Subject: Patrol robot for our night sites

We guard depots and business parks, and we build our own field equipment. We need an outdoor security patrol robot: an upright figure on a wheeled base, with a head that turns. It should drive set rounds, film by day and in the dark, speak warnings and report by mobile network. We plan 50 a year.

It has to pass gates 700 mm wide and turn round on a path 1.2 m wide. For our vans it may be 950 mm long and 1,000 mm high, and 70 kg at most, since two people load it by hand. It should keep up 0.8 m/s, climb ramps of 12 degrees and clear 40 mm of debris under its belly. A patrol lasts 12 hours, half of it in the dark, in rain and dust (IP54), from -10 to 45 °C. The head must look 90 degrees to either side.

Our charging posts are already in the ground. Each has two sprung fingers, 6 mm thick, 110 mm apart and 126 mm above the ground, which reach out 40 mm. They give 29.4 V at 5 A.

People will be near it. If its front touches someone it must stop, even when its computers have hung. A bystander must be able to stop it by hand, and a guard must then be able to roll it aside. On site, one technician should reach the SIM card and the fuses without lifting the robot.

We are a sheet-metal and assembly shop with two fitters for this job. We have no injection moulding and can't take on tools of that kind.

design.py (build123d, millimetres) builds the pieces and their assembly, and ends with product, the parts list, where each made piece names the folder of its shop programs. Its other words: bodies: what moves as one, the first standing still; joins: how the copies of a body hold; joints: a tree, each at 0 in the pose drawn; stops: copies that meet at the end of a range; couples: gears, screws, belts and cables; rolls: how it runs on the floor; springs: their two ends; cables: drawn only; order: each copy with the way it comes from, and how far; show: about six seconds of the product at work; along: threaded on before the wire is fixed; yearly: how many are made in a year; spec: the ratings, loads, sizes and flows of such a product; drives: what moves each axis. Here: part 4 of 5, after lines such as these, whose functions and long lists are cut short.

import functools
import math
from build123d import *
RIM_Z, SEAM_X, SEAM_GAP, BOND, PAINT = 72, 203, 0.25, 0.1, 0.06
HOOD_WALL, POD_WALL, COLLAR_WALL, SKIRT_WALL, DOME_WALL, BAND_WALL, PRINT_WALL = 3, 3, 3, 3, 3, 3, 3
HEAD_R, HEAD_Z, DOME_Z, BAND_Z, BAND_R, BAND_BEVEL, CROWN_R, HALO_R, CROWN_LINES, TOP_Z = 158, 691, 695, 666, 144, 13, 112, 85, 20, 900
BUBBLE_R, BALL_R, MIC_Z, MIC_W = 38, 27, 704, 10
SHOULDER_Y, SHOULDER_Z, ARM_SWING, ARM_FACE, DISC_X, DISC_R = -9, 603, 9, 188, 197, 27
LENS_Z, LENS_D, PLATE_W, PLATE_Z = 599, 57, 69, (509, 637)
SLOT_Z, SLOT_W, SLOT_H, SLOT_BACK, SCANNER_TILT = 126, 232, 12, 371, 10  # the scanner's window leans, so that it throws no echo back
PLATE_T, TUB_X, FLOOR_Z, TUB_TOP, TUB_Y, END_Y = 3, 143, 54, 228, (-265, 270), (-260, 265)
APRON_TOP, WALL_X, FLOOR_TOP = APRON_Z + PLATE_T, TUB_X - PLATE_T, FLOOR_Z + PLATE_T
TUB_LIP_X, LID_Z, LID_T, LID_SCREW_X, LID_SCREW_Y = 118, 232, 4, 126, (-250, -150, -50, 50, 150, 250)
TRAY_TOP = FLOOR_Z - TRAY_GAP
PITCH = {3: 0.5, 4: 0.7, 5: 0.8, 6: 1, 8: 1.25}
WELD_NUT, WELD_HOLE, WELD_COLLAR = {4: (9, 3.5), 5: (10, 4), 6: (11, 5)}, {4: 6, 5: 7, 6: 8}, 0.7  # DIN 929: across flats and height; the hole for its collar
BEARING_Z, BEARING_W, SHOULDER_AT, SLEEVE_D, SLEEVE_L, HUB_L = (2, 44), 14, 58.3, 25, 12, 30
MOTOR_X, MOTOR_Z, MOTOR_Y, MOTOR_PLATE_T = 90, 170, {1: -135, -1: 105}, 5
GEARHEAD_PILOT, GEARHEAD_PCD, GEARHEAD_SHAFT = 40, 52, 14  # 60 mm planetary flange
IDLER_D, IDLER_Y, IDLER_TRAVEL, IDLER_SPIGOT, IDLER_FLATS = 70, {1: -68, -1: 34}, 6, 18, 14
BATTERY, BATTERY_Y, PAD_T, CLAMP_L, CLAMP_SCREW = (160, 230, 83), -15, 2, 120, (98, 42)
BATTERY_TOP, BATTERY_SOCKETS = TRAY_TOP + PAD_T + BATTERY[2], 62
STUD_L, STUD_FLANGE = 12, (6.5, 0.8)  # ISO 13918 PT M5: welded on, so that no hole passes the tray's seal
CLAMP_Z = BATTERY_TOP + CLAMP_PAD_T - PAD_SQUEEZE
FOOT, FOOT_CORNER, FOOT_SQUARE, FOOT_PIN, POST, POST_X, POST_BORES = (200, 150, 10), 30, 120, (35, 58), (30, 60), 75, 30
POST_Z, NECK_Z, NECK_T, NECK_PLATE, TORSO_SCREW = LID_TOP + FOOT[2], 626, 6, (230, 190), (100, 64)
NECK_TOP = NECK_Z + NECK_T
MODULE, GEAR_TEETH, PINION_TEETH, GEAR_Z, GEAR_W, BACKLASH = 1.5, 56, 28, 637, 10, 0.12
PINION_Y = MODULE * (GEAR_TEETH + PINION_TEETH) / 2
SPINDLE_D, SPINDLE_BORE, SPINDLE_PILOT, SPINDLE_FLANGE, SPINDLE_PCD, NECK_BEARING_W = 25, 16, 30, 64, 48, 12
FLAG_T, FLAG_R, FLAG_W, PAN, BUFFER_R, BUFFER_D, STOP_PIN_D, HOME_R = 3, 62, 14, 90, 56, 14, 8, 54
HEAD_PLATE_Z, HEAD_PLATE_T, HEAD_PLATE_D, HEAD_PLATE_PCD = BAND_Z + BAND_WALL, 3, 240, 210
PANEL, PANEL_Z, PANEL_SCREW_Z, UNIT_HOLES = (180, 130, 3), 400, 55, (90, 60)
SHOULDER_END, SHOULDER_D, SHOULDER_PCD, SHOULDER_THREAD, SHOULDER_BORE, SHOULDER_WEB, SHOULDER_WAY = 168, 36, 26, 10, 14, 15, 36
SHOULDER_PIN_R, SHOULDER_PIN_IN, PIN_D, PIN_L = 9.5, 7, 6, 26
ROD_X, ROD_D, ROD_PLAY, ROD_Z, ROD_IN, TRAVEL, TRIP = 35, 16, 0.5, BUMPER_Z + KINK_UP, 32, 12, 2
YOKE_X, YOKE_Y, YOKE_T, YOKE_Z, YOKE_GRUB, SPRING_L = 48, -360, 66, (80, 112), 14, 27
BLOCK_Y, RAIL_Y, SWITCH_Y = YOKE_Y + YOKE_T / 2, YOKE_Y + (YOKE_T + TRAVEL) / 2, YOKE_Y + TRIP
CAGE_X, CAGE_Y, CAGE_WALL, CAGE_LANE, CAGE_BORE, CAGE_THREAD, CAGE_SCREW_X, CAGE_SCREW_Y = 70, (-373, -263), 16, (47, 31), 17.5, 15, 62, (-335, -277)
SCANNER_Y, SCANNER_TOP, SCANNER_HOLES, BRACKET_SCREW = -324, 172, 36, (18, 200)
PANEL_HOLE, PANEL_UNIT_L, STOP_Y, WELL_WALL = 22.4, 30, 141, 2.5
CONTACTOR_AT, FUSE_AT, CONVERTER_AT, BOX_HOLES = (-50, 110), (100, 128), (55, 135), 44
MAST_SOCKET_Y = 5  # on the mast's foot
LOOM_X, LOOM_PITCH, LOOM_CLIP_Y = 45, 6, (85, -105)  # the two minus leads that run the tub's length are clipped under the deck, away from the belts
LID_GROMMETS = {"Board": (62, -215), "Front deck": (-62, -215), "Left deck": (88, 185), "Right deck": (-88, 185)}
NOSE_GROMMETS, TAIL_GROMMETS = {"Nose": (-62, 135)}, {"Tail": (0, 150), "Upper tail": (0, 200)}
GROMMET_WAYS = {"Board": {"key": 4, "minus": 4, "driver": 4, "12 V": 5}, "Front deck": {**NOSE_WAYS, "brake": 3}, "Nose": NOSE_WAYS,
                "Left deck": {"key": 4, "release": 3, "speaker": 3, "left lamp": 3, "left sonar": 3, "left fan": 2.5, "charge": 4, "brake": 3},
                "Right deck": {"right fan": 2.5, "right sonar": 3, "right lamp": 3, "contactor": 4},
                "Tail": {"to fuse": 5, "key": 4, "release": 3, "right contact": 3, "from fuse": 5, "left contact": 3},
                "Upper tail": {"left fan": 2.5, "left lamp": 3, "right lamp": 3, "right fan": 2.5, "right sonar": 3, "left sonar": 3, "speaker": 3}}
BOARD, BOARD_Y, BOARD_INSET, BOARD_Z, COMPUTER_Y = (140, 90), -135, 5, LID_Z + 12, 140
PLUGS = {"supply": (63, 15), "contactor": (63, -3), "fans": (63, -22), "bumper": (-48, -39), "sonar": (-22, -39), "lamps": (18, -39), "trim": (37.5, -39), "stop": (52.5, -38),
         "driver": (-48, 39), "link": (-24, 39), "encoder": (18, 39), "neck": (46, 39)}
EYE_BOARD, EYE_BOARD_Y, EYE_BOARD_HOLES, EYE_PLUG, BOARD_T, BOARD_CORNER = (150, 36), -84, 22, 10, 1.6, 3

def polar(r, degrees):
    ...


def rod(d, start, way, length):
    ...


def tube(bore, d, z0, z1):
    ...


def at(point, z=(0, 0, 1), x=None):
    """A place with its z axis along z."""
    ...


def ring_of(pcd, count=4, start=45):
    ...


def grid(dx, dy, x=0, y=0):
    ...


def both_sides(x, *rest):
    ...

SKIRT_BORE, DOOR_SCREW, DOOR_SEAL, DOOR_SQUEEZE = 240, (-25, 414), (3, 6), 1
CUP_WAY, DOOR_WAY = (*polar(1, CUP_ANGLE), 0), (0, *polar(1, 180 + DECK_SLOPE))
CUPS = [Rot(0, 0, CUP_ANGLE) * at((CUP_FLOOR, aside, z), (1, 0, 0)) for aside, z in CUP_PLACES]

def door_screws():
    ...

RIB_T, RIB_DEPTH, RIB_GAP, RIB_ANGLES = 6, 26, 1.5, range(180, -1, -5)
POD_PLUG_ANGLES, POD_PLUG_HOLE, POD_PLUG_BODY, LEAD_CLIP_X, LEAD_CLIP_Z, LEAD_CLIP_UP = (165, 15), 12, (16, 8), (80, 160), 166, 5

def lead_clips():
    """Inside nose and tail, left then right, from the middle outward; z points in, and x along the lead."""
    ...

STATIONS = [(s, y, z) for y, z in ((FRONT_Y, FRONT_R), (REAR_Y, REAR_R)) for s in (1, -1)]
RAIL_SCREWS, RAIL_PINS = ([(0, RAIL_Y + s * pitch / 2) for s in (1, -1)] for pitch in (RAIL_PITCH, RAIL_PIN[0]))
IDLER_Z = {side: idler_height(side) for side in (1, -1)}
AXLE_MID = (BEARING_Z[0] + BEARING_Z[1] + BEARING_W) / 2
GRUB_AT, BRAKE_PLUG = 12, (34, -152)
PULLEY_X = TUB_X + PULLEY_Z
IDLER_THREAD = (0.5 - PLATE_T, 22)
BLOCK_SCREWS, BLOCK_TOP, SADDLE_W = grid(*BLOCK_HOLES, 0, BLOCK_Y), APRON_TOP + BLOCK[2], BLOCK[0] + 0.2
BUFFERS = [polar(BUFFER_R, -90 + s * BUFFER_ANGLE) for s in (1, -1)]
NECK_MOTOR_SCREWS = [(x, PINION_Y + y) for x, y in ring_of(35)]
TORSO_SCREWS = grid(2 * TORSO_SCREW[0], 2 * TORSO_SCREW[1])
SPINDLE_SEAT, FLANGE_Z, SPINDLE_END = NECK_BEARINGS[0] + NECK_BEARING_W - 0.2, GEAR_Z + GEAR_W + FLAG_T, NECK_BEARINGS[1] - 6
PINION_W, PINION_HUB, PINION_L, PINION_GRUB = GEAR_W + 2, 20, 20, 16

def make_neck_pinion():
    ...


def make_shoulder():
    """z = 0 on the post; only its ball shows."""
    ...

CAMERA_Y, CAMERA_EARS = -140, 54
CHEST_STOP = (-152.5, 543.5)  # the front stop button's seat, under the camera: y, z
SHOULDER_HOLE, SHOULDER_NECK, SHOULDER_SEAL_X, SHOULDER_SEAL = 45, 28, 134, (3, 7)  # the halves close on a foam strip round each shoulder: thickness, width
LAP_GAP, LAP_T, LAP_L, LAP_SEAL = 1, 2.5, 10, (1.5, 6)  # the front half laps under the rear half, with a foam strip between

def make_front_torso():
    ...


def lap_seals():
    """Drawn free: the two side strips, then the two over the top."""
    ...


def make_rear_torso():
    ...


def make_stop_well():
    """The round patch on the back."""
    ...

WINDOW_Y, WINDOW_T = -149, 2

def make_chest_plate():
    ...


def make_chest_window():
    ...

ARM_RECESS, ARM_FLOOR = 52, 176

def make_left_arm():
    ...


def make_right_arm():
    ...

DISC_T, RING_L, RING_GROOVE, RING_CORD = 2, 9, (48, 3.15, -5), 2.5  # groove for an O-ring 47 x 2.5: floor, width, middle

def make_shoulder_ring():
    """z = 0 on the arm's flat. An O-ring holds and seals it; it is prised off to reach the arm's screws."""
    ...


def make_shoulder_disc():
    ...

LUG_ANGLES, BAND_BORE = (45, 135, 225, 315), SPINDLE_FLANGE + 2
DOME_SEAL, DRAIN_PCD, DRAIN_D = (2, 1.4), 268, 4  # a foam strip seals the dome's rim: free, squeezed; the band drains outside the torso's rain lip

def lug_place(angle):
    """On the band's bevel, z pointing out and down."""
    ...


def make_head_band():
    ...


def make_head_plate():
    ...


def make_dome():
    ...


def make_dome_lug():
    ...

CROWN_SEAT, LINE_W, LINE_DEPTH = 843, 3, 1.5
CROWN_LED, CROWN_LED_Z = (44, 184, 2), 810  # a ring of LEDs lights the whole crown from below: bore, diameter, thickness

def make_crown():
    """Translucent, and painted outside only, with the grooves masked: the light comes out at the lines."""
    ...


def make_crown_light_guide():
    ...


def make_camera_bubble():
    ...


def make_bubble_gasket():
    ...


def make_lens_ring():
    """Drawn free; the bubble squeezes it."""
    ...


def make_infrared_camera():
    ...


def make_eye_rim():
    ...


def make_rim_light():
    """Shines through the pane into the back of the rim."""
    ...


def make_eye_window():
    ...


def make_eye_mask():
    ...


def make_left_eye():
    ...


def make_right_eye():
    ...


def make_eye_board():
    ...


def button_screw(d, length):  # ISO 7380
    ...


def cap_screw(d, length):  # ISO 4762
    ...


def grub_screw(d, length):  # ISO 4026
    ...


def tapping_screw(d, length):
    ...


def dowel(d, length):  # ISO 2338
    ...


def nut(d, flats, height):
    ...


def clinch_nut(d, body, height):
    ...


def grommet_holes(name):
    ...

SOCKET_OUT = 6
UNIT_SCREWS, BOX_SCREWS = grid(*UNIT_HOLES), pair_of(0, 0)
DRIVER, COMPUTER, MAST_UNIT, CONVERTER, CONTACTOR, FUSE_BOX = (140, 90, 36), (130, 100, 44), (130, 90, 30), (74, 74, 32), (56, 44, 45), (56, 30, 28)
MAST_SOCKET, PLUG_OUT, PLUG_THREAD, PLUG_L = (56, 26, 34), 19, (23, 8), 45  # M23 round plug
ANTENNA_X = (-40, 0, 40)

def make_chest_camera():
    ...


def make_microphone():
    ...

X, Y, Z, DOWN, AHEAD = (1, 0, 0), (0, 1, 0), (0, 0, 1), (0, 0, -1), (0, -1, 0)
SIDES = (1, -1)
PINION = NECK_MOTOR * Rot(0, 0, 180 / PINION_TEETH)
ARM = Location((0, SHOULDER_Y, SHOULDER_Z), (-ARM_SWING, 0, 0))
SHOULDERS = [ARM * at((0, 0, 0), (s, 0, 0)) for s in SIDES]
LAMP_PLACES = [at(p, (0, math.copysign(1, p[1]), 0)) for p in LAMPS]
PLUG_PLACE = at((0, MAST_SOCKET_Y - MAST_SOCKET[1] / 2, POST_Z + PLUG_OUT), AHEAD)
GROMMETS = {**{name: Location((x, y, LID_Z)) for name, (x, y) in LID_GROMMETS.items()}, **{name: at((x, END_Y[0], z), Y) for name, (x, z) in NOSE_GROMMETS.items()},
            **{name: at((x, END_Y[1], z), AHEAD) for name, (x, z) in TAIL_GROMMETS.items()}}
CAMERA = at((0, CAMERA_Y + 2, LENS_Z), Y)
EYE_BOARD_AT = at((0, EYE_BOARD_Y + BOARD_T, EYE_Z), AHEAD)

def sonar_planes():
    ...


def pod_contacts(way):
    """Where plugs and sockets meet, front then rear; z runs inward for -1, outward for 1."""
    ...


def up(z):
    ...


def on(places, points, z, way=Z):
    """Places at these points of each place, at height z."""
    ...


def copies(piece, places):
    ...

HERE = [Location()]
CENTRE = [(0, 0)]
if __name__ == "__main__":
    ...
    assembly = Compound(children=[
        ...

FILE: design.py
        *copies(button_screw(4, 12), on(HERE, NECK_MOTOR_SCREWS, NECK_TOP)),  # Neck motor screw
        PINION * up(GEAR_Z - 1 - NECK_Z) * make_neck_pinion(),  # Neck pinion-1
        PINION * at((3 + 6, 0, GEAR_Z - 1 - NECK_Z + PINION_GRUB), X) * grub_screw(4, 6),  # Pinion set screw-1
        *copies(dowel(STOP_PIN_D, PIN_L), on(HERE, BUFFERS, NECK_Z)),  # Stop pin
        *copies(tube(STOP_PIN_D - 0.4, BUFFER_D, 0, PIN_L - NECK_T), on(HERE, BUFFERS, NECK_TOP)),  # Rubber buffer
        *copies(make_shoulder(), [s * up(POST_X + POST[0] / 2) for s in SHOULDERS]),  # Shoulder
        *copies(cap_screw(8, 30), on(SHOULDERS, CENTRE, POST_X + POST[0] / 2 + SHOULDER_WEB)),  # Shoulder screw
        *copies(dowel(4, 2 * SHOULDER_PIN_IN), on(SHOULDERS, [(SHOULDER_PIN_R, 0)], POST_X + POST[0] / 2 - SHOULDER_PIN_IN)),  # Shoulder pin
        Location() * make_front_torso(),  # Front torso-1
        Location() * make_rear_torso(),  # Rear torso-1
        Location() * lap_seals()[0],  # Left side seal-1
        Location() * lap_seals()[1],  # Right side seal-1
        Location() * lap_seals()[2],  # Left top seal-1
        Location() * lap_seals()[3],  # Right top seal-1
        *copies(tube(SHOULDER_NECK, SHOULDER_NECK + 2 * SHOULDER_SEAL[0], 0, SHOULDER_SEAL[1]), [s * up(SHOULDER_SEAL_X) for s in SHOULDERS]),  # Shoulder seal
        *copies(cap_screw(4, 12), on(HERE, TORSO_SCREWS, NECK_TOP + 5)),  # Torso screw
        Location() * make_chest_plate(),  # Chest plate-1
        at((0, WINDOW_Y, LENS_Z), AHEAD) * make_chest_window(),  # Chest window-1
        CAMERA * make_chest_camera(),  # Chest camera-1
        Location() * make_stop_well(),  # Stop well-1
        *copies(tapping_screw(2.9, 9.5), on([CAMERA], both_sides(CAMERA_EARS / 2, 0), 2) + on([EYE_BOARD_AT], both_sides(EYE_BOARD_HOLES / 2, 0), 0, DOWN)),  # Tapping screw
        ARM * make_left_arm(),  # Left arm-1
        ARM * make_right_arm(),  # Right arm-1
        *copies(button_screw(4, 16), on(SHOULDERS, ring_of(SHOULDER_PCD, 3, 0), ARM_FLOOR)),  # Arm screw
        *copies(make_shoulder_ring(), [s * up(ARM_FACE) for s in SHOULDERS]),  # Shoulder ring
        *copies(Solid.make_torus((ARM_RECESS - RING_CORD) / 2, RING_CORD / 2), [s * up(ARM_FACE + RING_GROOVE[2]) for s in SHOULDERS]),  # Shoulder O-ring
        *copies(make_shoulder_disc(), [s * up(DISC_X - DISC_T) for s in SHOULDERS]),  # Shoulder disc
        *copies(rod(40, (0, 0, 0), DOWN, 3), [s * up(DISC_X - DISC_T) for s in SHOULDERS]),  # Shoulder LED
        Location() * make_head_band(),  # Head band-1
        up(HEAD_PLATE_Z) * make_head_plate(),  # Head plate-1
        *copies(clinch_nut(4, 7.9, 2), on(HERE, ring_of(HEAD_PLATE_PCD, 4, 0), HEAD_PLATE_Z + HEAD_PLATE_T)),  # Head plate nut
        *copies(button_screw(4, 10), on(HERE, ring_of(HEAD_PLATE_PCD, 4, 0), BAND_Z - PAINT, DOWN)),  # Band screw
        *copies(button_screw(4, 10), on(HERE, ring_of(SPINDLE_PCD), HEAD_PLATE_Z + HEAD_PLATE_T)),  # Head screw
        Location() * make_dome(),  # Dome-1
        up(DOME_Z) * tube(2 * (HEAD_R - DOME_WALL) + 0.2, 2 * HEAD_R - 0.6, -DOME_SEAL[0], 0),  # Dome seal-1
        *copies(make_dome_lug(), [Rot(0, 0, a) for a in LUG_ANGLES]),  # Dome lug
        *copies(tapping_screw(3.9, 16), [lug_place(a) for a in LUG_ANGLES]),  # Dome screw
        Location() * make_crown(),  # Crown-1
        Location() * make_crown_light_guide(),  # Crown light guide-1
        up(CROWN_LED_Z) * tube(*CROWN_LED[:2], -CROWN_LED[2], 0),  # Crown LED ring-1
        Location() * make_infrared_camera(),  # Infrared camera-1
        up(CROWN_SEAT - 16) * nut(16, 24, 8),  # Camera nut-1
        Location() * make_lens_ring(),  # Lens ring-1
        up(CROWN_SEAT) * make_bubble_gasket(),  # Bubble gasket-1
        Location() * make_camera_bubble(),  # Camera bubble-1
        Location() * make_eye_rim(),  # Eye rim-1
        Location() * make_rim_light(),  # Rim light strip-1
        Location() * make_eye_window(),  # Eye window-1
        Location() * make_eye_mask(),  # Eye mask-1
        Location() * make_left_eye(),  # Left eye-1
        Location() * make_right_eye(),  # Right eye-1
        EYE_BOARD_AT * make_eye_board(),  # Eye board-1
        at((0, 0.8 - HEAD_R, MIC_Z), AHEAD) * make_microphone(),  # Microphone-1
    ])


# ================================================================ product
def made(material, finish, *names):
    return {n: {"folder": n.lower().replace(" ", "_"), "material": material, "finish": finish} for n in names}


def standard(sold_as, *names):
    """Fasteners are stainless. The robot shakes, so machine screws come with a nylon patch (DIN 267-28); an adhesive lock would crack the ABS."""
    lock = " with nylon locking patch" * sold_as.startswith(("ISO7380", "ISO4762", "ISO10642", "ISO4017", "ISO4026"))
    return {n: {"bought": sold_as + lock, **({"finish": "stainless steel"} if sold_as.startswith(("ISO", "TAPPING")) else {})} for n in names}


def unit(sold_as, finish, grams, threads=(), **more):
    return {"bought": sold_as, "finish": finish, "grams": grams, **({"threads": list(threads)} if threads else {}), **more}


def thread(d, start, end, male=False, pitch=None):
    return {"male": male, "d": d, "pitch": pitch or PITCH[d], "from": list(start), "to": list(end)}


def base_threads(points, z=0, depth=8, d=4):
    return [thread(d, (x, y, z), (x, y, z + depth)) for x, y in points]


def each(name, *numbers):
    """Copies by number: each("Key", 4) is the first four, each("Key", 3, 6) the third to the sixth."""
    first, last = numbers if len(numbers) > 1 else (1, numbers[0])
    return [f"{name}-{k}" for k in range(first, last + 1)]


def nth(name, k, count=1):
    """The copies that belong to axle, motor or side k."""
    return each(name, k * count + 1, (k + 1) * count)


def put(copies_, way=None, travel=60, **more):
    return {"put": [copies_] if isinstance(copies_, str) else copies_, **({"from": list(way), "travel": travel} if way else {}), **more}


def listed(vector):
    return [round(v, 2) for v in vector]


def group(name, first, *steps):
    return {"group": name, "steps": [put(first), *steps]}


def joined(how, base, *others):
    return [[other, base, how] for other in others]


GREY, HOOD_GREY, BLACK, CYAN, BLUE = "#5d5f64 paint", "#555966 paint", "#17181a paint", "#19dff2 plastic", "#5661d6 plastic"
CORNERS = ["Front left", "Front right", "Rear left", "Rear right"]
WHEELS = [f"{c.lower()} wheel" for c in CORNERS]
RIMS, TYRES, PULLEYS = ([f"{end} {what}-{k}" for end in ("Front", "Rear") for k in (1, 2)] for what in ("wheel", "tyre", "pulley"))
LAP_SEALS = [f"{hand} {where} seal" for where in ("side", "top") for hand in ("Left", "Right")]
HANDS, BELTS, PODS = ("left", "right"), ("Left belt-1", "Right belt-1"), ("Left pod-1", "Right pod-1")
DRIVE_MOTOR = "brushless servo motor 24 V 200 W 3000 rpm with 28:1 gearhead for 1.5 kN of radial load, 1.3 N m holding brake and encoder"
# Three gear stages only: a hand turns the head with about 3 N m and drives the motor back, so it can't strip the gearhead; the stop pins take the rest.
NECK_DRIVE = "DC motor 42 mm 24 V 35 W with 104:1 gearhead, Hall encoder and suppression capacitors"
SLIDE = "profile rail HGR20T 106 mm with a hole and a slot for 6 mm pins and block HGH20HA, sealed, corrosion-resistant"
IDLER = "belt tension roller 70 x 30 on sealed ball bearings, on a stud with flats"
PANEL_THREAD = [thread(22, (0, 0, 0), (0, 0, -14), True, 1)]

PIECES = {
    **made("mild steel S235", "black paint", "Tub", "Front plate", "Rear plate", "Front apron", "Rear apron", "Sill", "Grip", "Jack lug", "Battery tray", "Battery stop"),
    **made("mild steel S235", "zinc steel", "Motor plate", "End washer", "Idler slider", "Stop flag", "Yoke"),
    **made("aluminium 5052-H32", "aluminium", "Deck", "Battery clamp", "Scanner bracket", "Mast panel", "Head plate"),
    **made("aluminium 6061-T6", "aluminium", "Bearing housing", "Mast foot", "Neck plate", "Spindle", "Neck spacer", "Neck outer spacer"),
    **made("aluminium 6061-T6", GREY, "Shoulder"),
    **made("aluminium 6061-T6", "#3a3c42 paint", "Lamp barrel"),
    **made("aluminium 6061-T6", "chrome", "Lamp bezel"),
    **made("aluminium 6063-T6", "aluminium", "Mast post"),
    **made("steel C45", "zinc steel", "Axle", "Neck pinion", "Neck gear"),
    **made("stainless steel 304", "stainless steel", "Sleeve", "Bumper tube", "Bumper rod", "Bumper spring"),
    **made("aluminium A356", "#6c9dbb paint", "Front wheel", "Rear wheel"),
    **made("rubber NR", "#808186 rubber", "Front tyre", "Rear tyre"),
    **made("foam", "black foam", "Floor pad", "Clamp pad"),
    **made("acetal (POM)", "black plastic", "Bumper cage"),
    **made("ASA", "black plastic", "Bumper cap"),
    **made("brass C260", "nickel", "Charge contact"),
    **made("ABS", HOOD_GREY, "Hood"),
    **made("ABS", GREY, "Left pod", "Right pod", "Collar", "Skirt", "Skirt door", "Head band", "Shoulder disc"),
    **made("ABS", BLACK, "Dome"),
    **made("ABS", "black plastic", "Seam rib", "Pod rib"),
    **made("acrylic", "clear", "Eye window"),
    **made("acrylic", BLUE, "Waist ring"),
    **made("acrylic", CYAN, "Shoulder ring"),
    **made("acrylic", "#3c3d40 plastic", "Chest window", "Scanner window"),
    **made("PA12", HOOD_GREY, "Nose slot liner", "Tail slot liner"),
    **made("PA12", GREY, *[f"{c} wheel cover" for c in CORNERS], "Front torso", "Rear torso", "Left arm", "Right arm", "Switch panel"),
    **made("PA12", "black plastic", "Nose rail", "Tail rail", "Left block", "Right block", *[f"{c} saddle" for c in CORNERS], "Contact carrier", "Dome lug", "Bulkhead", "Door frame", "Fan hood"),
    **made("PA12", "#b9babc paint", "Chest plate"),
    **made("PA12", "#4a4b4f paint", "Stop well"),
    **made("resin", "#7c7f8a paint", "Crown"),
    **made("PA12", "#075a72 paint", "Eye mask"),
    **made("PA12", "#5661d6 paint", *[f"{c} arc" for c in CORNERS]),
    **made("resin", CYAN, "Crown light guide", "Eye rim", "Left eye", "Right eye"),
    **made("FR4", "green", "Control board", "Eye board"),
    **standard("ISO7380 M3x6", "Board screw", "Speaker screw"),
    **standard("ISO7380 M4x10", "Unit screw", "Scanner screw", "Band screw", "Head screw", "Door screw"),
    **standard("ISO7380 M4x12", "Contact screw", "Neck motor screw"),
    **standard("ISO7380 M4x16", "Arm screw"),
    **standard("ISO7380 M4x40", "Fan screw"),
    **standard("ISO7380 M5x10", "Panel screw", "Tray screw", "Deck screw"),
    **standard("ISO7380 M5x12", "Gearhead screw", "Shell screw", "Bracket screw"),
    **standard("ISO7380 M5x16", "Cage screw"),
    **standard("ISO7380 M6x12", "Housing screw", "Rail screw", "Foot screw"),
    **standard("ISO7380 M6x16", "Neck housing screw"),
    **standard("ISO7380 M6x25", "Pod screw"),
    **standard("ISO7380 M8x20", "Axle screw", "Post top screw"),
    **standard("ISO4017 M6x30", "Jack screw"),
    **standard("ISO4017 M8x35", "Idler screw"),
    **standard("ISO4762 M4x12", "Torso screw"),
    **standard("ISO4762 M6x60", "Motor screw"),
    **standard("ISO4762 M8x30", "Shoulder screw"),
    **standard("ISO10642 M4x16", "Socket screw"),
    **standard("ISO10642 M4x20", "Gear screw"),
    **standard("ISO10642 M5x10", "Yoke screw"),
    **standard("ISO10642 M8x25", "Post foot screw"),
    **standard("ISO4026 M4x6", "Pinion set screw"),
    **standard("ISO4026 M5x16", "Pulley set screw"),
    **standard("ISO4026 M6x16", "Yoke set screw"),
    **standard("TAPPING 2.9x9.5", "Tapping screw"),
    **standard("TAPPING 3.9x16", "Dome screw"),
    **standard("ISO2338 4x14", "Shoulder pin"),
    **standard("ISO2338 6x12", "Rail pin"),
    **standard("ISO2338 6x20", "Pod peg"),
    **standard("ISO2338 6x26", "Foot pin"),
    **standard("ISO2338 8x26", "Stop pin"),
    **standard("ISO7040 M5", "Clamp nut"),
    **standard("ISO7089 M5", "Clamp washer"),
    **standard("ORING 47x2.5", "Shoulder O-ring"),
    **standard("ISO4035 M16x1.5", "Camera nut"),
    **standard("INSERT M4x6", "Door insert"),
    **standard("INSERT M5x8", "Insert"),
    **standard("CLINCH M4", "Head plate nut"),
    **standard("STANDOFF M5x7", "Deck standoff"),
    **standard("STANDOFF M5x5", "Tray standoff"),
    **standard("STANDOFF M3x12", "Board standoff"),
    **standard("BEARING 6204", "Axle bearing inner ring", "Axle bearing outer ring"),
    **standard("BEARING 6005", "Neck bearing inner ring", "Neck bearing outer ring"),
    **{name: unit(f"weld nut DIN 929 M{d}", "black paint", d - 2, base_threads(CENTRE, 0, WELD_NUT[d][1], d), material="mild steel S235") for name, d in (("Fan nut", 4), ("Frame nut", 5), ("Motor nut", 6))},
    "Clamp stud": unit("weld stud ISO 13918 PT M5 x 12", "steel", 2, [thread(5, (0, 0, STUD_FLANGE[1]), (0, 0, STUD_L), True)], material="mild steel S235"),
    "Bumper rail": unit(SLIDE, "chrome", 235, base_threads(RAIL_SCREWS, APRON_TOP, 10, 6)),
    "Bumper rail block": unit(SLIDE, "chrome", 390, base_threads(BLOCK_SCREWS, BLOCK_TOP, -6, 5)),
    "Lamp circlip": unit("circlip DIN 472 42 x 1.75", "stainless steel", 5, material="stainless spring steel 301", flexible=True),
    "Housing circlip": unit("circlip DIN 472 47 x 1.75", "blackened steel", 7, material="spring steel", flexible=True),
    "Spindle circlip": unit("circlip DIN 471 25 x 1.2", "blackened steel", 2, material="spring steel", flexible=True),
    "Shaft seal": unit("radial shaft seal DIN 3760 25 x 40 x 7", "black rubber", 10, material="rubber NBR"),
    "Key": unit("parallel key DIN 6885 A 6 x 6 x 22", "steel", 6, material="steel C45"),
    "Front pulley": unit("timing pulley HTD 8M 26 teeth for 25 mm belt, bore 19 with keyway", "aluminium", 230, material="aluminium 6061-T6"),
    "Rear pulley": unit("timing pulley HTD 8M 22 teeth for 25 mm belt, bore 19 with keyway", "aluminium", 150, material="aluminium 6061-T6"),
    "Motor pulley": unit("timing pulley HTD 8M 22 teeth for 25 mm belt, bore 14 with keyway", "aluminium", 160,
                         [thread(5, (0, GEARHEAD_SHAFT / 2, GRUB_AT), (0, 23, GRUB_AT))], material="aluminium 6061-T6"),
    **{name: unit("high-torque timing belt HTD 8M-1064, 25 mm wide", "black rubber", 150, material="rubber CR") for name in ("Left belt", "Right belt")},
    "Drive gearmotor": unit(DRIVE_MOTOR, "black paint", 2650, base_threads(ring_of(GEARHEAD_PCD), 0, -10, 5)),
    "Drive gearmotor shaft": unit(DRIVE_MOTOR, "steel", 90),
    "Motor spacer": unit("spacer sleeve 14 x 45 for M6", "zinc steel", 43, material="free-cutting steel 11SMnPb30"),
    "Idler stud": unit(IDLER, "zinc steel", 70, [thread(8, *[(0, 0, z) for z in IDLER_THREAD])]),
    "Idler roller": unit(IDLER, "aluminium", 220),
    "Battery": unit("lithium polymer battery 24 V 27 Ah in a hard plastic case, with protection board, charge port and thermistor", "#1c2c55 plastic", 4600),
    "Motor driver": unit("dual brushless servo driver 24 V 2 x 15 A with CAN, safe torque off, and diode-blocked brake outputs that hold at half voltage", "black paint", 450, base_threads(UNIT_SCREWS)),
    "Converter": unit("DC converter 24 V to 12 V 10 A, with electronic current limit and no fuse", "aluminium", 280, base_threads(BOX_SCREWS)),
    "Contactor": unit("contactor 24 V 50 A with mirror contact and coil economiser, 1.2 W", "black plastic", 160, base_threads(BOX_SCREWS)),
    "Fuse holder": unit("three-way fuse holder with sealed cap, 30 A, 10 A and 3 A fuses", "red plastic", 50, base_threads(BOX_SCREWS)),
    "Navigation computer": unit("fanless ARM navigation computer 12 V 6 W with inertial sensor and Ethernet switch", "black paint", 650, base_threads(UNIT_SCREWS)),
    "Android computer": unit("Android 6.0 computer 12 V 5 W with video recorder and audio amplifier", "aluminium", 320, base_threads(UNIT_SCREWS)),
    "Radio module": unit("4G, Wi-Fi and Bluetooth router with radio stop receiver 12 V 3 W", "grey paint", 260,
                         base_threads(UNIT_SCREWS) + [thread(6, (x, MAST_UNIT[1] / 2, 15), (x, MAST_UNIT[1] / 2 + 6, 15), True, 0.7) for x in ANTENNA_X]),
    "Antenna": unit("rod antenna with SMA plug", "black plastic", 10, [thread(6, (0, 0, 0), (0, 0, 7), pitch=0.7)]),
    "Fan": unit("filter fan 60 x 60 24 V 1.5 W with finger guard and filter mat, IP54", "black plastic", 60),
    **{f"{name} grommet": unit(f"split cable entry grommet, {len(ways)}-way, for a 30 mm hole in {LID_T if name in LID_GROMMETS else PLATE_T} mm plate", "black rubber", 7, material="rubber EPDM")
       for name, ways in GROMMET_WAYS.items()},
    "Peg grommet": unit("rubber grommet for a 6 mm peg and a 10 mm hole in 6 mm plate", "black rubber", 1, material="rubber EPDM"),
    "Door washer": unit("EPDM sealing washer 4 x 8 x 1, captive on its screw", "black rubber", 0.1, material="rubber EPDM"),
    "Pod socket": unit("panel socket with 4 gold pads for a 12 mm hole, IP67", "black plastic", 4),
    "Pod plug": unit("blind-mating panel plug with 4 spring pins of 2 mm stroke for a 12 mm hole, IP67", "black plastic", 4),
    "Lead clip": unit("self-adhesive clip for a 3 mm cable", "black plastic", 1, material="PA6"),
    "Loom clip": unit("self-adhesive clip for two 4 mm cables", "black plastic", 2, material="PA6"),
    "Mast socket": unit("keyed M23 socket, 26-way, in an angled housing, IP67", "aluminium", 90,
                        base_threads(BOX_SCREWS) + [thread(PLUG_THREAD[0], *[(0, MAST_SOCKET[1] / 2 + y, PLUG_OUT) for y in (0, PLUG_THREAD[1])], True, 1)]),
    "Mast plug": unit("keyed M23 plug, 26-way, with coupling nut, IP67", "chrome", 70, [thread(PLUG_THREAD[0], (0, 0, 0), (0, 0, PLUG_THREAD[1] + 1), pitch=1)]),
    **{name: unit(f"self-adhesive EPDM foam strip {t} mm", "black foam", grams, material="foam") for t, grams, names in (
        (DOOR_SEAL[0], 2, ["Door seal"]), (DOME_SEAL[0], 1, ["Dome seal"]), (SHOULDER_SEAL[0], 1, ["Shoulder seal"]), (LAP_SEAL[0], 1, LAP_SEALS)) for name in names},
    "Waist seal": unit("self-adhesive soft EPDM foam strip 12 x 8", "black foam", 9, material="foam"),
    "Deck seal": unit("self-adhesive EPDM foam strip 8 x 6", "black foam", 12, material="foam"),
    "Bay seal": unit("self-adhesive soft EPDM foam strip 12 x 10", "black foam", 22, material="foam"),
    "Stop pad": unit("self-adhesive EPDM foam pad 110 x 20 x 3", "black foam", 1, material="foam"),
    "Tray seal": unit("self-adhesive EPDM foam strip 3 mm", "black foam", 6, material="foam"),
    "Slot nut": unit("slot nut M5 for 8 mm T-slot", "zinc steel", 8, base_threads(CENTRE, -0.5, -7.5, 5), material="mild steel S235"),
    "Proximity switch": unit("inductive proximity switch M8 x 30, 24 V, PNP", "chrome", 15, [thread(8, (0, 0, 0), (0, 0, 30), True, 1)]),
    "Switch nut": unit("lock nut M8 x 1", "chrome", 2, [thread(8, (0, 0, 0), (0, 0, 3), pitch=1)]),
    "Laser scanner": unit("2D laser scanner 25 m 12 V 3 W IP65", "black plastic", 170, base_threads(grid(SCANNER_HOLES, SCANNER_HOLES), SCANNER_TOP - SLOT_Z, -8)),
    "Speaker": unit("waterproof speaker 57 mm 4 ohm 10 W", "black plastic", 90),
    "Emergency stop button": unit("latching emergency stop button 22 mm, 24 V, IP65", "red plastic", 50, PANEL_THREAD),
    "Main switch": unit("key switch 22 mm 24 V 10 A, IP65", "black plastic", 50, PANEL_THREAD),
    "Charge socket": unit("charge socket 22 mm 2-pin 10 A with cap, IP65", "chrome", 35, PANEL_THREAD),
    "Brake release button": unit("momentary push button 22 mm, 2-pole, 24 V 3 A, IP65", "#e0b400 plastic", 30, PANEL_THREAD),
    "Panel nut": unit("panel nut M22 x 1", "black plastic", 3, [thread(22, (0, 0, 0), (0, 0, 5), pitch=1)]),
    "Headlamp": unit("LED lamp 42 mm 24 V 2 W with front gasket, IP67", CYAN, 35),
    "Tail lamp": unit("LED lamp 42 mm 24 V 1 W with front gasket, IP67", "#2a9cf0 plastic", 35),
    "Ultrasonic sensor": unit("waterproof ultrasonic range sensor 5 V, RS-485", "black plastic", 10),
    "Collar light strip": unit("LED light strip 3 x 8 in a PVC sleeve, 24 V 3 W", CYAN, 40, material="PVC"),
    "Neck gearmotor": unit(NECK_DRIVE, "steel", 640, base_threads(ring_of(35), 0, -8)),
    "Neck gearmotor shaft": unit(NECK_DRIVE, "steel", 16),
    "Rubber buffer": unit("rubber buffer sleeve 14 x 20 for an 8 mm pin", "black rubber", 2, material="rubber EPDM"),
    "Chest camera": unit("HD network camera module 12 V 2 W", "black plastic", 45),
    "Shoulder LED": unit("round LED module 40 mm 24 V 0.3 W", "white plastic", 5),
    "Crown LED ring": unit("LED ring panel 184 mm 24 V 1 W", "white plastic", 60),
    "Rim light strip": unit("LED light strip 3 x 4 in a PVC sleeve, 24 V 1 W", CYAN, 8, material="PVC"),
    "Infrared camera": unit("day-and-night camera 54 mm with infrared lamps, switched infrared filter and hollow M16 stud, 12 V 3 W", "#3a3a3c paint", 110, [thread(16, (0, 0, CROWN_SEAT), (0, 0, CROWN_SEAT - 20), True, 1.5)]),
    "Camera bubble": unit("acrylic camera dome 76 mm", "clear", 30, material="acrylic"),
    "Lens ring": unit("foam light-seal ring 28 mm for a dome camera's lens", "black foam", 1, material="foam"),
    "Bubble gasket": unit("U-channel gasket for a 76 mm camera dome", "black rubber", 3, material="rubber EPDM"),
    "Microphone": unit("waterproof microphone module 5 V", "black plastic", 2),
}
for name in ("Front wheel", "Rear wheel"):
    PIECES[name]["inside"] = "#202226 paint"
PIECES["Bumper cage"]["threads"] = [thread(8, (s * CAGE_X, SWITCH_Y, ROD_Z), (s * (CAGE_X - CAGE_WALL), SWITCH_Y, ROD_Z), pitch=1) for s in SIDES]


def axle_body(k):
    return [*nth("Axle", k), *nth("Axle bearing inner ring", k, 2), *nth("Sleeve", k, 2), *nth("Key", k, 2), *nth("End washer", k, 2), *nth("Axle screw", k, 2), PULLEYS[k], RIMS[k], TYRES[k]]


BODIES = {
    "frame": ["Tub-1"],
    **{name: axle_body(k) for k, name in enumerate(WHEELS)},
    **{f"{hand} motor": [*nth("Drive gearmotor shaft", k), *nth("Motor pulley", k), *nth("Pulley set screw", k)] for k, hand in enumerate(HANDS)},
    **{f"{hand} idler": nth("Idler roller", k) for k, hand in enumerate(HANDS)},
    "bumper": ["Bumper tube-1", *each("Bumper rod", 2), *each("Bumper cap", 2), "Yoke-1", *each("Yoke set screw", 2), *each("Yoke screw", 4), "Bumper rail block-1"],
    "neck motor": ["Neck gearmotor shaft-1", "Neck pinion-1", "Pinion set screw-1"],
    "head": ["Spindle-1", "Spindle circlip-1", *each("Neck bearing inner ring", 2), "Neck spacer-1", "Neck gear-1", "Stop flag-1", *each("Gear screw", 4), "Head band-1", "Head plate-1",
             *each("Head plate nut", 4), *each("Band screw", 4), *each("Head screw", 4), "Dome-1", *each("Dome lug", 4), *each("Dome screw", 4), "Crown-1", "Crown light guide-1",
             "Crown LED ring-1", "Infrared camera-1", "Camera nut-1", "Lens ring-1", "Bubble gasket-1", "Camera bubble-1", "Eye rim-1", "Eye window-1", "Eye mask-1", "Left eye-1", "Right eye-1", "Eye board-1",
             *each("Tapping screw", 3, 4), "Microphone-1", "Dome seal-1", "Rim light strip-1"],
}

INSERT_HOMES = [n for n in ("Nose rail-1", "Tail rail-1", "Contact carrier-1") for _ in range(2)]
LAMP_UNITS = each("Headlamp", 2) + each("Tail lamp", 2)
JOINS = [
    *joined("weld", "Tub-1", "Front plate-1", "Rear plate-1", *each("Sill", 2), *each("Jack lug", 2), *each("Motor nut", 6)),  # MAG fillet welds; nuts are projection-welded, studs by capacitor discharge
    *joined("weld", "Front plate-1", *each("Frame nut", 2)), *joined("weld", "Rear plate-1", *each("Fan nut", 4)), *joined("weld", "Battery tray-1", *each("Battery stop", 2), *each("Clamp stud", 4)),
    ["Front apron-1", "Front plate-1", "weld"], ["Rear apron-1", "Rear plate-1", "weld"], *joined("weld", "Front apron-1", *each("Grip", 2)), *joined("weld", "Rear apron-1", *each("Grip", 3, 4)),
    *joined("weld", "Bumper tube-1", *each("Bumper rod", 2)),  # TIG
    *joined("weld", "Sill-1", *each("Jack lug", 3, 4)), *joined("weld", "Sill-2", *each("Jack lug", 5, 6)),
    *joined("glue", "Bumper tube-1", *each("Bumper cap", 2)),
    *[j for k in range(4) for j in joined("press", f"Axle-{k + 1}", *nth("Axle bearing inner ring", k, 2))],
    *[[f"Shaft seal-{k}", f"Bearing housing-{k}", "press"] for k in range(1, 5)],
    *[[tyre_, rim, "glue"] for tyre_, rim in zip(TYRES, RIMS)],
    *joined("glue", "Battery tray-1", "Floor pad-1", "Tray seal-1"), *[[f"Stop pad-{k}", f"Battery stop-{k}", "glue"] for k in (1, 2)],
    *joined("glue", "Battery clamp-1", *each("Clamp pad", 3)), *joined("glue", "Deck-1", "Deck seal-1", "Bay seal-1", *each("Loom clip", 2)),
    *joined("press", "Deck-1", *each("Board standoff", 6)), *joined("press", "Tub-1", *each("Tray standoff", 10), *each("Deck standoff", 12)),
    *[[f"{name} grommet-1", plate, "press"] for plate, names in (("Deck-1", LID_GROMMETS), ("Front plate-1", NOSE_GROMMETS), ("Rear plate-1", TAIL_GROMMETS)) for name in names],
    *joined("press", "Mast foot-1", *each("Foot pin", 2)), *joined("press", "Front apron-1", *each("Rail pin", 2)),
    *[j for k in (1, 2) for j in (*joined("press", f"Stop pin-{k}", "Neck plate-1", f"Rubber buffer-{k}"), [f"Shoulder pin-{k}", f"Shoulder-{k}", "press"])],
    *joined("press", "Head plate-1", *each("Head plate nut", 4)),
    *[[f"Insert-{k + 1}", home, "press"] for k, home in enumerate(INSERT_HOMES)], *joined("press", "Door frame-1", *each("Door insert", 2)),  # they are set in hot
    *joined("glue", "Hood-1", *each("Seam rib", 2), "Nose rail-1", "Tail rail-1", "Collar-1", *[f"{c} saddle-1" for c in CORNERS], "Nose slot liner-1", "Tail slot liner-1", *each("Lead clip", 8)),
    ["Scanner window-1", "Nose slot liner-1", "glue"],
    *[j for k, hand in enumerate(HANDS) for j in joined("glue", PODS[k], f"Pod rib-{k + 1}", f"{hand.title()} block-1", f"Ultrasonic sensor-{k + 1}", f"Ultrasonic sensor-{k + 3}",
                                                         *[f"{c} {what}-1" for c in CORNERS[k::2] for what in ("wheel cover", "arc")])],
    *[[f"{c} arc-1", f"{c} wheel cover-1", "glue"] for c in CORNERS],
    *[j for k in range(2) for j in joined("glue", f"Pod rib-{k + 1}", *nth("Pod peg", k, 4))],
    *[[f"{end}-{k + 1}", f"{rib_}-{k % 2 + 1}", "glue"] for end, rib_ in (("Pod plug", "Pod rib"), ("Pod socket", "Seam rib")) for k in range(4)],
    *[[f"Lamp barrel-{k + 1}", f"{c} saddle-1", "glue"] for k, c in enumerate(CORNERS)],
    *[[f"Lamp bezel-{k}", f"Lamp barrel-{k}", "press"] for k in range(1, 5)],
    *joined("glue", "Collar-1", "Collar light strip-1", "Skirt-1", "Bulkhead-1", "Door frame-1", *each("Ultrasonic sensor", 5, 6)), *joined("glue", "Door frame-1", "Skirt-1", "Door seal-1"),
    ["Switch panel-1", "Skirt-1", "glue"], ["Waist seal-1", "Waist ring-1", "glue"], ["Chest window-1", "Chest plate-1", "glue"], ["Stop well-1", "Rear torso-1", "glue"],
    *joined("glue", "Front torso-1", "Chest plate-1", *[f"{name}-1" for name in LAP_SEALS]), *[[f"Shoulder seal-{k}", f"Shoulder-{k}", "glue"] for k in (1, 2)],
    *[j for k, hand in enumerate(HANDS, 1) for j in (*joined("press", f"Shoulder O-ring-{k}", f"Shoulder ring-{k}", f"{hand.title()} arm-1"),
                                                        *joined("glue", f"Shoulder disc-{k}", f"Shoulder ring-{k}", f"Shoulder LED-{k}"))],
    *joined("glue", "Dome-1", *each("Dome lug", 4), "Crown-1", "Eye rim-1", "Microphone-1", "Dome seal-1"),

    *joined("glue", "Crown-1", "Crown light guide-1", "Crown LED ring-1", "Bubble gasket-1"), ["Camera bubble-1", "Bubble gasket-1", "glue"], ["Lens ring-1", "Infrared camera-1", "glue"],
    *joined("glue", "Eye window-1", "Eye rim-1", "Eye mask-1", "Rim light strip-1"),
    *joined("glue", "Eye mask-1", "Left eye-1", "Right eye-1"),
]


def hinge(name, point, axis=X, **more):
    return {"name": name, "type": "hinge", "on": "frame", "moves": name, "at": list(point), "axis": list(axis), **more}


BELT_X = PULLEY_X + HUB_L / 2
JOINTS = [
    *[hinge(name, (s * (TUB_X + AXLE_MID), y, z)) for name, (s, y, z) in zip(WHEELS, STATIONS)],
    *[hinge(f"{hand} motor", (s * MOTOR_X, MOTOR_Y[s], MOTOR_Z)) for hand, s in zip(HANDS, SIDES)],
    *[hinge(f"{hand} idler", (s * BELT_X, IDLER_Y[s], IDLER_Z[s])) for hand, s in zip(HANDS, SIDES)],
    {"name": "neck", "type": "hinge", "on": "frame", "moves": "head", "at": [0, 0, NECK_Z], "axis": list(Z), "range": [-PAN, PAN]},
    hinge("neck motor", (0, PINION_Y, NECK_Z), Z),
    {"name": "bumper", "type": "slide", "on": "frame", "moves": "bumper", "at": [0, YOKE_Y, ROD_Z], "axis": list(Y), "range": [0, TRAVEL]},
]
COUPLES = [
    *[{"follows": follows, "drive": WHEELS[2 + k], "between": [copy, PULLEYS[2 + k]], "belt": BELTS[k], **more} for k, hand in enumerate(HANDS)
      for follows, copy, more in ((WHEELS[k], PULLEYS[k], {}), (f"{hand} motor", f"Motor pulley-{k + 1}", {}), (f"{hand} idler", f"Idler roller-{k + 1}", {"crossed": True}))],
    {"follows": "neck motor", "drive": "neck", "ratio": -GEAR_TEETH / PINION_TEETH, "between": ["Neck pinion-1", "Neck gear-1"]},
]


def outward(k):
    return (SIDES[k % 2], 0, 0)


def inward(k):
    return (-SIDES[k % 2], 0, 0)


def cartridge_steps(k):
    inner, outer = ([f"Axle bearing {ring} ring-{2 * k + n}" for ring in ("inner", "outer")] for n in (1, 2))
    return [group(f"axle {k + 1}", nth("Axle", k), put(inner, inward(k)), put(outer, outward(k))),
            group(f"cartridge {k + 1}", nth("Bearing housing", k), put(f"@axle {k + 1}", inward(k), 110), put(nth("Housing circlip", k), inward(k)), put(nth("Shaft seal", k), outward(k)),
                  put(f"Sleeve-{2 * k + 1}", inward(k)), put(f"Sleeve-{2 * k + 2}", outward(k)), put(nth("Key", k, 2), Z, 20)),
            put(f"@cartridge {k + 1}", outward(k), 160), put(nth("Housing screw", k, 4), path=[[-45 * SIDES[k % 2], 0, 0], [0, 0, 200]]),
            put(PULLEYS[k], inward(k), 40), put(f"End washer-{2 * k + 1}", inward(k), 20), put(f"Axle screw-{2 * k + 1}", inward(k), 30)]


def motor_steps(k):
    s, name, spacers, screws = SIDES[k], f"{HANDS[k]} drive", nth("Motor spacer", k, 3), nth("Motor screw", k, 3)
    return [group(name, nth("Drive gearmotor", k) + nth("Drive gearmotor shaft", k), put(nth("Motor plate", k), outward(k)), put(nth("Gearhead screw", k, 4), outward(k)),
                  put(nth("Motor pulley", k), outward(k)), put(nth("Pulley set screw", k), Z, 30)),
            put(spacers[:2], path=[[-30 * s, 0, 0], [0, 0, 60]]), put(f"@{name}", path=[[-17.5 * s, 0, 0], [0, 0, 140]]), put(screws[:2], inward(k), 70),
            put(BELTS[k], in_place="wound"),  # a closed belt, laid slack over the pulleys while the lower spacer and the idler are out
            put(spacers[2], path=[[0, 0, -25], [-70 * s, 0, 0], [0, 0, -70]]), put(screws[2], inward(k), 70),
            put(nth("Idler stud", k) + nth("Idler roller", k), path=[[-4 * s, 0, 0], [0, 50 * s, 30], [-50 * s, 0, 0], [0, 0, 120]]),
            put(nth("Idler slider", k), outward(k), 30), put(nth("Idler screw", k), outward(k), 40), put(nth("Jack screw", k), Z, 30)]


def wheel_steps(k):
    return [group(WHEELS[k], RIMS[k], put(TYRES[k], outward(k), 130)), put(f"@{WHEELS[k]}", outward(k), 130),
            put(f"End washer-{2 * k + 2}", outward(k), 40), put(f"Axle screw-{2 * k + 2}", outward(k), 50)]


def lamp_steps(k):
    out, back = (AHEAD, Y) if k < 2 else (Y, AHEAD)
    return [group(f"lamp {k + 1}", nth("Lamp barrel", k), put(nth("Lamp bezel", k), out), put(LAMP_UNITS[k], back, 70), put(nth("Lamp circlip", k), back)), put(f"{CORNERS[k]} saddle-1", back, 70), put(f"@lamp {k + 1}", out, 80)]


def side_steps(k):
    hand, sensors = HANDS[k].title(), sonar_planes()
    return [group(f"{hand} side", PODS[k], put(f"{hand} block-1", inward(k)),
                  *[put(f"Ultrasonic sensor-{n + 1}", tuple(-sensors[n].z_dir), 25) for n in (k, k + 2)],
                  group(f"{hand} rib", nth("Pod rib", k), put([f"Pod plug-{n + 1}" for n in (k, k + 2)], outward(k), 20)), put(f"@{hand} rib", inward(k)), put(nth("Pod peg", k, 4), inward(k), 30),
                  put([f"{c} wheel cover-1" for c in CORNERS[k::2]], outward(k)), put([f"{c} arc-1" for c in CORNERS[k::2]], (SIDES[k], 0, 0.2))),
            put(f"@{hand} side", outward(k), 110), put(nth("Pod screw", k, 2), outward(k), 40)]


def arm_steps(k):
    return [put(f"{HANDS[k].title()} arm-1", outward(k), 40), put(nth("Arm screw", k, 3), outward(k), 40),
            group(f"{HANDS[k]} disc", nth("Shoulder disc", k), put(nth("Shoulder LED", k), inward(k), 20), put(nth("Shoulder ring", k), inward(k), 20),
                  put(nth("Shoulder O-ring", k), inward(k), 20)), put(f"@{HANDS[k]} disc", outward(k), 20)]


HEAD_STEPS = [
    group("dish", "Head plate-1", put(each("Head plate nut", 4), Z, 20), put("Head band-1", DOWN), put(each("Band screw", 4), DOWN, 20)), put("@dish", Z, 30), put(each("Head screw", 4), Z, 20),
    group("eyes", "Eye mask-1", put(["Left eye-1", "Right eye-1"], AHEAD, 30), put("Eye window-1", AHEAD), put("Eye rim-1", AHEAD), put("Rim light strip-1", Y),
          put("Eye board-1", Y, 20), put(each("Tapping screw", 3, 4), Y, 20)),
    group("crown", "Crown-1", put("Crown light guide-1", Z, 40), put("Infrared camera-1", Z), put("Camera nut-1", DOWN), put("Crown LED ring-1", DOWN),
          put("Bubble gasket-1", Z), put("Lens ring-1", AHEAD, 20), put("Camera bubble-1", Z)),
    group("dome", "Dome-1", put("@crown", DOWN, 220), put("@eyes", path=[[0, 50, 0], [0, 0, -110]]), put("Microphone-1", AHEAD, 20), put(each("Dome lug", 4), DOWN, 40), put("Dome seal-1", DOWN, 40)), put("@dome", Z, 50),
    *[put(f"Dome screw-{k + 1}", (*polar(1, a), -1), 20) for k, a in enumerate(LUG_ANGLES)],
]
UPPER_BODY = group(
    "upper body", "Mast foot-1", put(each("Foot pin", 2), DOWN, 30), put("Mast socket-1", Z), put(each("Socket screw", 2), DOWN, 20), put(each("Mast post", 2), Z), put(each("Post foot screw", 4), DOWN),
    *[put([f"Slot nut-{k}" for k in row], Z, 330) for row in ((1, 3, 6, 8), (2, 4, 5, 7))],
    group("android", "Mast panel-1", put("Android computer-1", Y), put(each("Unit screw", 15, 18), AHEAD, 20)), put("@android", Y), put(each("Panel screw", 4), Y, 20),
    group("radio", "Mast panel-2", put("Radio module-1", AHEAD), put(each("Unit screw", 19, 22), Y, 20), put(each("Antenna", 3), Z, 20)), put("@radio", AHEAD), put(each("Panel screw", 5, 8), AHEAD, 20),
    *[step for k, hand in enumerate(HANDS) for step in (group(f"{hand} shoulder", nth("Shoulder", k), put(nth("Shoulder pin", k), inward(k), 20), put(nth("Shoulder seal", k), inward(k))),
                                                        put(f"@{hand} shoulder", outward(k)), put(nth("Shoulder screw", k), outward(k), 100))],
    group("neck bearings", "Bearing housing-5", put(["Neck bearing inner ring-2", "Neck bearing outer ring-2"], Z, 80), put(["Neck spacer-1", "Neck outer spacer-1"], Z, 80),
          put(["Neck bearing inner ring-1", "Neck bearing outer ring-1"], Z), put("Housing circlip-5", Z, 20)),
    group("spindle", "Spindle-1", put("Stop flag-1", DOWN, 100), put("Neck gear-1", DOWN, 100), put(each("Gear screw", 4), DOWN, 30)),
    group("neck", "Neck plate-1", put(each("Stop pin", 2), Z, 20), put(each("Rubber buffer", 2), Z, 30), put("@neck bearings", DOWN), put(each("Neck housing screw", 4), Z, 30),
          put(["Neck gearmotor-1", "Neck gearmotor shaft-1"], DOWN), put(each("Neck motor screw", 4), Z, 30), put("Proximity switch-3", DOWN), put("Switch nut-3", DOWN, 20),
          put("@spindle", Z, 110), put("Spindle circlip-1", DOWN, 30), put("Neck pinion-1", Z, 40), put("Pinion set screw-1", (*polar(1, 180 / PINION_TEETH), 0), 20)),
    put("@neck", Z, 160), put(each("Post top screw", 4), Z, 30),
    group("chest", "Front torso-1", put("Chest plate-1", Y), put("Chest window-1", AHEAD, 20), put("Chest camera-1", Y), put(each("Tapping screw", 2), Y, 20),
          put("Emergency stop button-2", AHEAD), put("Panel nut-5", Y, 40),
          put([f"{name}-1" for name in LAP_SEALS], Y, 20)), put("@chest", AHEAD, 170),
    group("stop", "Stop well-1", put("Emergency stop button-1", Y), put("Panel nut-1", AHEAD, 40)),
    group("back", "Rear torso-1", put("@stop", AHEAD)), put("@back", Y, 180), put(each("Torso screw", 4), Z, 50),
    *arm_steps(0), *arm_steps(1), *HEAD_STEPS)

# The chassis is lifted on to trestles by its grips. Two screws free the door: behind it lie the router, the computers, the control board with its fuse, and the mast's plug.
# Two screws free a pod: behind it lie that side's wheels and belt tensioner and the fuses. The tray drops out with battery and driver, and opens the way to belts and motors.
ORDER = [
    put("Tub-1"), *[put(nth("Jack lug", k), outward(k), 20) for k in range(2)], *[put(nth("Motor nut", k, 3), outward(k), 20) for k in range(2)],
    put(each("Tray standoff", 10), Z, 20), put(each("Deck standoff", 12), DOWN, 20),
    put("Front plate-1", AHEAD, 20), put("Rear plate-1", Y, 20), put(each("Frame nut", 2), Y, 20), put(each("Fan nut", 4), AHEAD, 20),
    put("Front apron-1", AHEAD), put("Rear apron-1", Y), put(each("Grip", 4), DOWN, 30), put("Sill-1", X), put("Sill-2", inward(0)), put(each("Jack lug", 3, 6), Z, 20),
    put(each("Speaker", 2), Z, 200), put(each("Speaker screw", 4), Z, 20), put("Fuse holder-1", Y), put(each("Unit screw", 5, 6), path=[[0, -20, 0], [-30, 0, 0], [0, 0, 150]]),
    *[step for k in range(4) for step in cartridge_steps(k)],
    put("Nose grommet-1", AHEAD, 20), put(["Tail grommet-1", "Upper tail grommet-1"], Y, 20), put("Converter-1", path=[[0, 20, 0], [0, 0, 150]]),
    put("Contactor-1", path=[[0, -20, 0], [0, 0, 150]]), put(each("Unit screw", 2), AHEAD, 20), put(each("Unit screw", 3, 4), Y, 20),
    put(each("Fan", 2), Y), put(each("Fan hood", 2), Y), put(each("Fan screw", 4), Y, 70),
    *motor_steps(0), *motor_steps(1),
    put(each("Rail pin", 2), Z, 20), put(["Bumper rail-1", "Bumper rail block-1"], Z, 200), put(each("Rail screw", 2), DOWN, 20),
    group("cage", "Bumper cage-1", put(each("Bumper spring", 2), AHEAD, 110), put("Proximity switch-1", X, 30), put("Proximity switch-2", inward(0), 30),
          put("Switch nut-1", X, 20), put("Switch nut-2", inward(0), 20)),
    put("@cage", Z, 200), put(each("Cage screw", 4), DOWN, 30), put("Yoke-1", Z, 200), put(each("Yoke screw", 4), Z, 20),
    group("deck", "Deck-1", put(each("Board standoff", 6), DOWN, 30), put("Deck seal-1", DOWN, 40), put("Bay seal-1", Z, 30), put([f"{name} grommet-1" for name in LID_GROMMETS], Z, 20),
          put("Navigation computer-1", Z), put(each("Unit screw", 11, 14), DOWN, 30), put(each("Loom clip", 2), DOWN, 20), put("Control board-1", Z), put(each("Board screw", 6), Z, 20)),
    put("@deck", Z), put(each("Deck screw", 12), Z, 20),
    group("scanner", "Scanner bracket-1", put("Laser scanner-1", DOWN), put(each("Scanner screw", 4), Z, 20)), put("@scanner", AHEAD, 100), put(each("Bracket screw", 2), AHEAD, 20),
    group("contacts", "Contact carrier-1", put(each("Insert", 5, 6), DOWN, 20), put(each("Charge contact", 2), Y, 20), put(each("Contact screw", 4), AHEAD, 30)), put("@contacts", Z, 80), put(each("Shell screw", 5, 6), DOWN, 20),
    *[step for k in range(4) for step in wheel_steps(k)],
    group("switches", "Switch panel-1", put(["Main switch-1", "Charge socket-1", "Brake release button-1"], CUP_WAY), put(each("Panel nut", 2, 4), tuple(-Vector(CUP_WAY)), 40)),
    group("door frame", "Door frame-1", *[put(f"Door insert-{k + 1}", tuple(Plane(place).z_dir), 20) for k, place in enumerate(door_screws())], put("Door seal-1", DOOR_WAY, 200)),
    group("skirt", "Skirt-1", put("@switches", path=[listed(Vector(CUP_WAY) * -60), [0, 0, -140]]), put("@door frame", DOWN, 140)),
    group("collar", "Collar-1", put("Bulkhead-1", DOWN, 120)),
    # Hood, collar and skirt are bonded in one jig, which sets them to the four screws of the rails.
    group("shell", "Hood-1", put("Nose rail-1", Y), put("Tail rail-1", AHEAD), put(each("Insert", 4), DOWN, 20),
          put("Nose slot liner-1", Y), put("Scanner window-1", Y), put("Tail slot liner-1", AHEAD),
          *[step for k in range(4) for step in lamp_steps(k)], put("@collar", DOWN, 300),
          put(each("Seam rib", 2), DOWN, 260), *[put(nth("Peg grommet", k, 4), outward(k), 20) for k in range(2)],
          *[put([f"Pod socket-{n + 1}" for n in (k, k + 2)], inward(k), 12) for k in range(2)], put(each("Lead clip", 4), Y, 20), put(each("Lead clip", 5, 8), AHEAD, 20),
          *[put(f"Ultrasonic sensor-{k + 1}", tuple(-sonar_planes()[k].z_dir), 25) for k in (4, 5)],
          put("Collar light strip-1", Z, 110), put("@skirt", Z)),
    put("@shell", Z, 240), put(each("Shell screw", 4), DOWN, 20),
    group("waist", "Waist ring-1", put("Waist seal-1", DOWN, 20)), put("@waist", Z),
    group("bumper", "Bumper tube-1", put(each("Bumper rod", 2), Y), put("Bumper cap-1", X), put("Bumper cap-2", inward(0))), put("@bumper", AHEAD, 100), put(each("Yoke set screw", 2), DOWN, 30),
    UPPER_BODY, put("@upper body", Z, 280), put(each("Foot screw", 4), DOWN, 210), put("Mast plug-1", path=[[0, -15, 0], [0, -60, 30], [0, 0, 70], [0, -100, 0]]),
    put("Skirt door-1", DOOR_WAY, 200), *[put(f"Door {what}-{k + 1}", tuple(Plane(place).z_dir), 20) for k, place in enumerate(door_screws()) for what in ("washer", "screw")],
    group("clamp", "Battery clamp-1", put("Motor driver-1", Z), put(each("Unit screw", 7, 10), DOWN, 100), put(each("Clamp pad", 3), DOWN, 100)),
    group("tray", "Battery tray-1", put(each("Battery stop", 2), Z, 20), put(each("Clamp stud", 4), Z, 20), put(["Floor pad-1", "Tray seal-1", *each("Stop pad", 2)], Z, 30), put("Battery-1", Z, 40),
          put("@clamp", Z, 100), put(each("Clamp washer", 4), Z, 20), put(each("Clamp nut", 4), Z, 20)),
    put("@tray", DOWN, 140), put(each("Tray screw", 10), DOWN, 20),
    *side_steps(0), *side_steps(1),
]


def cable(d, colour, *points):
    """Through these points of the frame. A point that starts with a body's name lies on that body; a pair is a point and the way through it."""
    stops = [(p[0], Vector(p[1:])) if isinstance(p[0], str) else ("frame", Vector(p[0] if len(p) == 2 else p)) for p in points]
    legs = [(b[1] - a[1]).normalized() for a, b in zip(stops, stops[1:])]
    ways = [Vector(p[1]) if len(p) == 2 else (a + b).normalized() for p, a, b in zip(points, legs[:1] + legs, legs + legs[-1:])]
    return {"d": d, "finish": f"{colour} rubber", "through": [[body, [round(v, 1) for v in p], [round(v, 3) for v in way]] for (body, p), way in zip(stops, ways)]}


def through(name, way, sign=1):
    """Through a lead's own hole in a grommet: out of the bay or the tub, or back in for -1."""
    hole = Plane(GROMMETS[name] * Pos(*grommet_holes(name)[way], 2))
    along = hole.z_dir * -sign
    before, start, end, after = (tuple(hole.origin + along * s) for s in (-15, -6, 6, 15))
    return before, (start, tuple(along)), (end, tuple(along)), after


def from_plug(name, aside=0):
    u, v = PLUGS[name]
    x, y = (u, BOARD_Y + v + aside) if u > 55 else (u + aside, BOARD_Y + v)
    return (x, y, BOARD_Z + BOARD_T), (x, y, BOARD_Z + 22)


def to_nose(way):
    """From the bay through the tub into the nose."""
    (x, y), (u, v) = LID_GROMMETS["Front deck"], grommet_holes("Front deck")[way]
    return (x + u * 1.2 + 3, y + v + 8, 272), *through("Front deck", way), (x + u, y + v - 4, 165 - v), *through("Nose", way)


def to_tail(side, way):
    """From the bay through the tub into the tail."""
    name = "Left deck" if side > 0 else "Right deck"
    u, v = grommet_holes(name)[way]
    return *through(name, way), (side * 62 + u, 200 + v, 199 + u * side / 2), (side * 20 + u / 2, 226, 199 + v / 2), *through("Upper tail", way)


def beside_mast(side, k):
    """Rearward along the deck, in lane k, clear of the mast's foot."""
    x, z = side * (108 + 5 * (k % 4)), 250 + 6 * (k // 4)
    return (x - side * 14, -112, z + 20), (x, -60, z), (x, 70, z)


def to_deck_grommet(side, k):
    return *beside_mast(side, k), (side * (104 + 3 * k), 140, 268 + 2 * k), (side * (92 + k), 172 + k, 272 + 2 * k)


def to_computer(x):
    """Over the navigation computer to a socket in its back."""
    return (math.copysign(84, x), 112, 284), (x, 176, 289), (x, 206, 289), (x, 223, 270), (x, 207, 251), (x, COMPUTER_BACK, 250)


def to_plug(k):
    """The base's leads end in the mast's plug."""
    (u, v), (x, y, z) = polar(6, 360 / 7 * k), (PLUG_PLACE * up(PLUG_L)).position
    return (x + u, y - 16, z + v), (x + u, y, z + v)


def from_socket(x):
    """The upper body's leads start from the mast's socket."""
    return (x, MAST_SOCKET_Y, POST_Z + MAST_SOCKET[2]), (x, MAST_SOCKET_Y, POST_Z + MAST_SOCKET[2] + 14)


def to_cup(cup, k):
    """Up through the collar's bore to the side of the key switch, the charge socket or the brake release."""
    local = [(-40, 0), (-9, 0)] if cup == 2 else [(-50, 30), (-20, 29), (-2, 20), (0, 9)]
    points = [(CUPS[cup] * Pos(u, v, 4 * k - 27)).position for u, v in local]
    return (points[0].X, points[0].Y, 322), *map(tuple, points)


def to_pod(k):
    """Through two clips to the socket of corner k."""
    socket = pod_contacts(-1)[k] * up(RIB_GAP / 2 + RIB_T + POD_PLUG_BODY[1])
    clips = [Plane(place * up(LEAD_CLIP_UP)) for place in lead_clips()[2 * k:2 * k + 2]]
    ways = [clip.x_dir * math.copysign(1, clip.x_dir.X * clip.origin.X) for clip in clips]
    return *[(tuple(clip.origin + way * s), tuple(way)) for clip, way in zip(clips, ways) for s in (-4, 4)], (tuple(socket.position), outward(k))


def in_pod(k):
    """From a pod's plug to the side of its sensor."""
    plug, sensor = pod_contacts(1)[k] * up(RIB_GAP / 2 + RIB_T + POD_PLUG_BODY[1]), Vector(sonar_back(k, 14))
    return (tuple(plug.position), outward(k)), (tuple(sensor + (0, 0, 9)), DOWN)


def under_deck(side):
    """Up behind the right motor, and forward through the loom clips."""
    dx = side * LOOM_PITCH / 2
    x, z = LOOM_X + dx, LID_Z - LEAD_CLIP_UP
    return (x, 147 + dx, 132), (x, 147 + dx, 188), (x, 128 + dx, 215), *[((x, y + s, z), AHEAD) for y in LOOM_CLIP_Y for s in (4, -4)], (x + 8, -140, 219)


def over_motor(x):
    """To the motor driver's rear sockets."""
    return (x, 150, 190), (x, 130, 212), (x, 85, 212), (x, 63, 195), (x, 58, DRIVER_Z + 12), (x, 36, DRIVER_Z)


def up_mast(dx):
    """The trim lights' leads, between the posts."""
    return *from_socket(dx), (6 + dx, -4, 318), (8 + dx, -12, 350), (4 + dx, -8, 460)


def up_spindle(dx, dy):
    """From the Android computer into the head, with slack to twist."""
    return (2 * dx + 10, 20, 490), (dx, dy, 530), (dx, dy, SPINDLE_END), ("head", dx, dy, HEAD_PLATE_Z + 2), ("head", dx, dy, HEAD_PLATE_Z + 16)


def sonar_back(k, depth=22):
    plane = sonar_planes()[k]
    return tuple(plane.origin - plane.z_dir * depth)


def lamp_back(k, depth):
    return tuple((LAMP_PLACES[k] * up(-depth)).position)


def shoulder_lead(k):
    local = [(-34, POST_X + 30), (-26, POST_X + 15 + SHOULDER_WAY), (-9, POST_X + 15 + SHOULDER_WAY), (0, POST_X + 27 + SHOULDER_WAY), (0, DISC_X - DISC_T - 3)]
    return [tuple((SHOULDERS[k] * Pos(u, 0, w)).position) for u, w in local]


BATTERY_BACK, BATTERY_Z, DRIVER_Z = BATTERY_Y + BATTERY[1] / 2 + SOCKET_OUT, TRAY_TOP + PAD_T + BATTERY_SOCKETS, CLAMP_Z + PLATE_T + 14
FUSE_SIDE, CONTACTOR_FACE = FUSE_AT[0] - FUSE_BOX[0] / 2, END_Y[1] - PLATE_T - CONTACTOR[2]
COMPUTER_BACK, STOP_BACK, FUSE_BACK = COMPUTER_Y + COMPUTER[1] / 2 + SOCKET_OUT, STOP_Y - PANEL_UNIT_L, END_Y[1] + FUSE_BOX[2]
ANDROID_Y, ANDROID_TOP, ANDROID_BOTTOM = 38, PANEL_Z + 51, PANEL_Z - 51
CHEST_BACK = CHEST_STOP[0] + PANEL_UNIT_L - 6
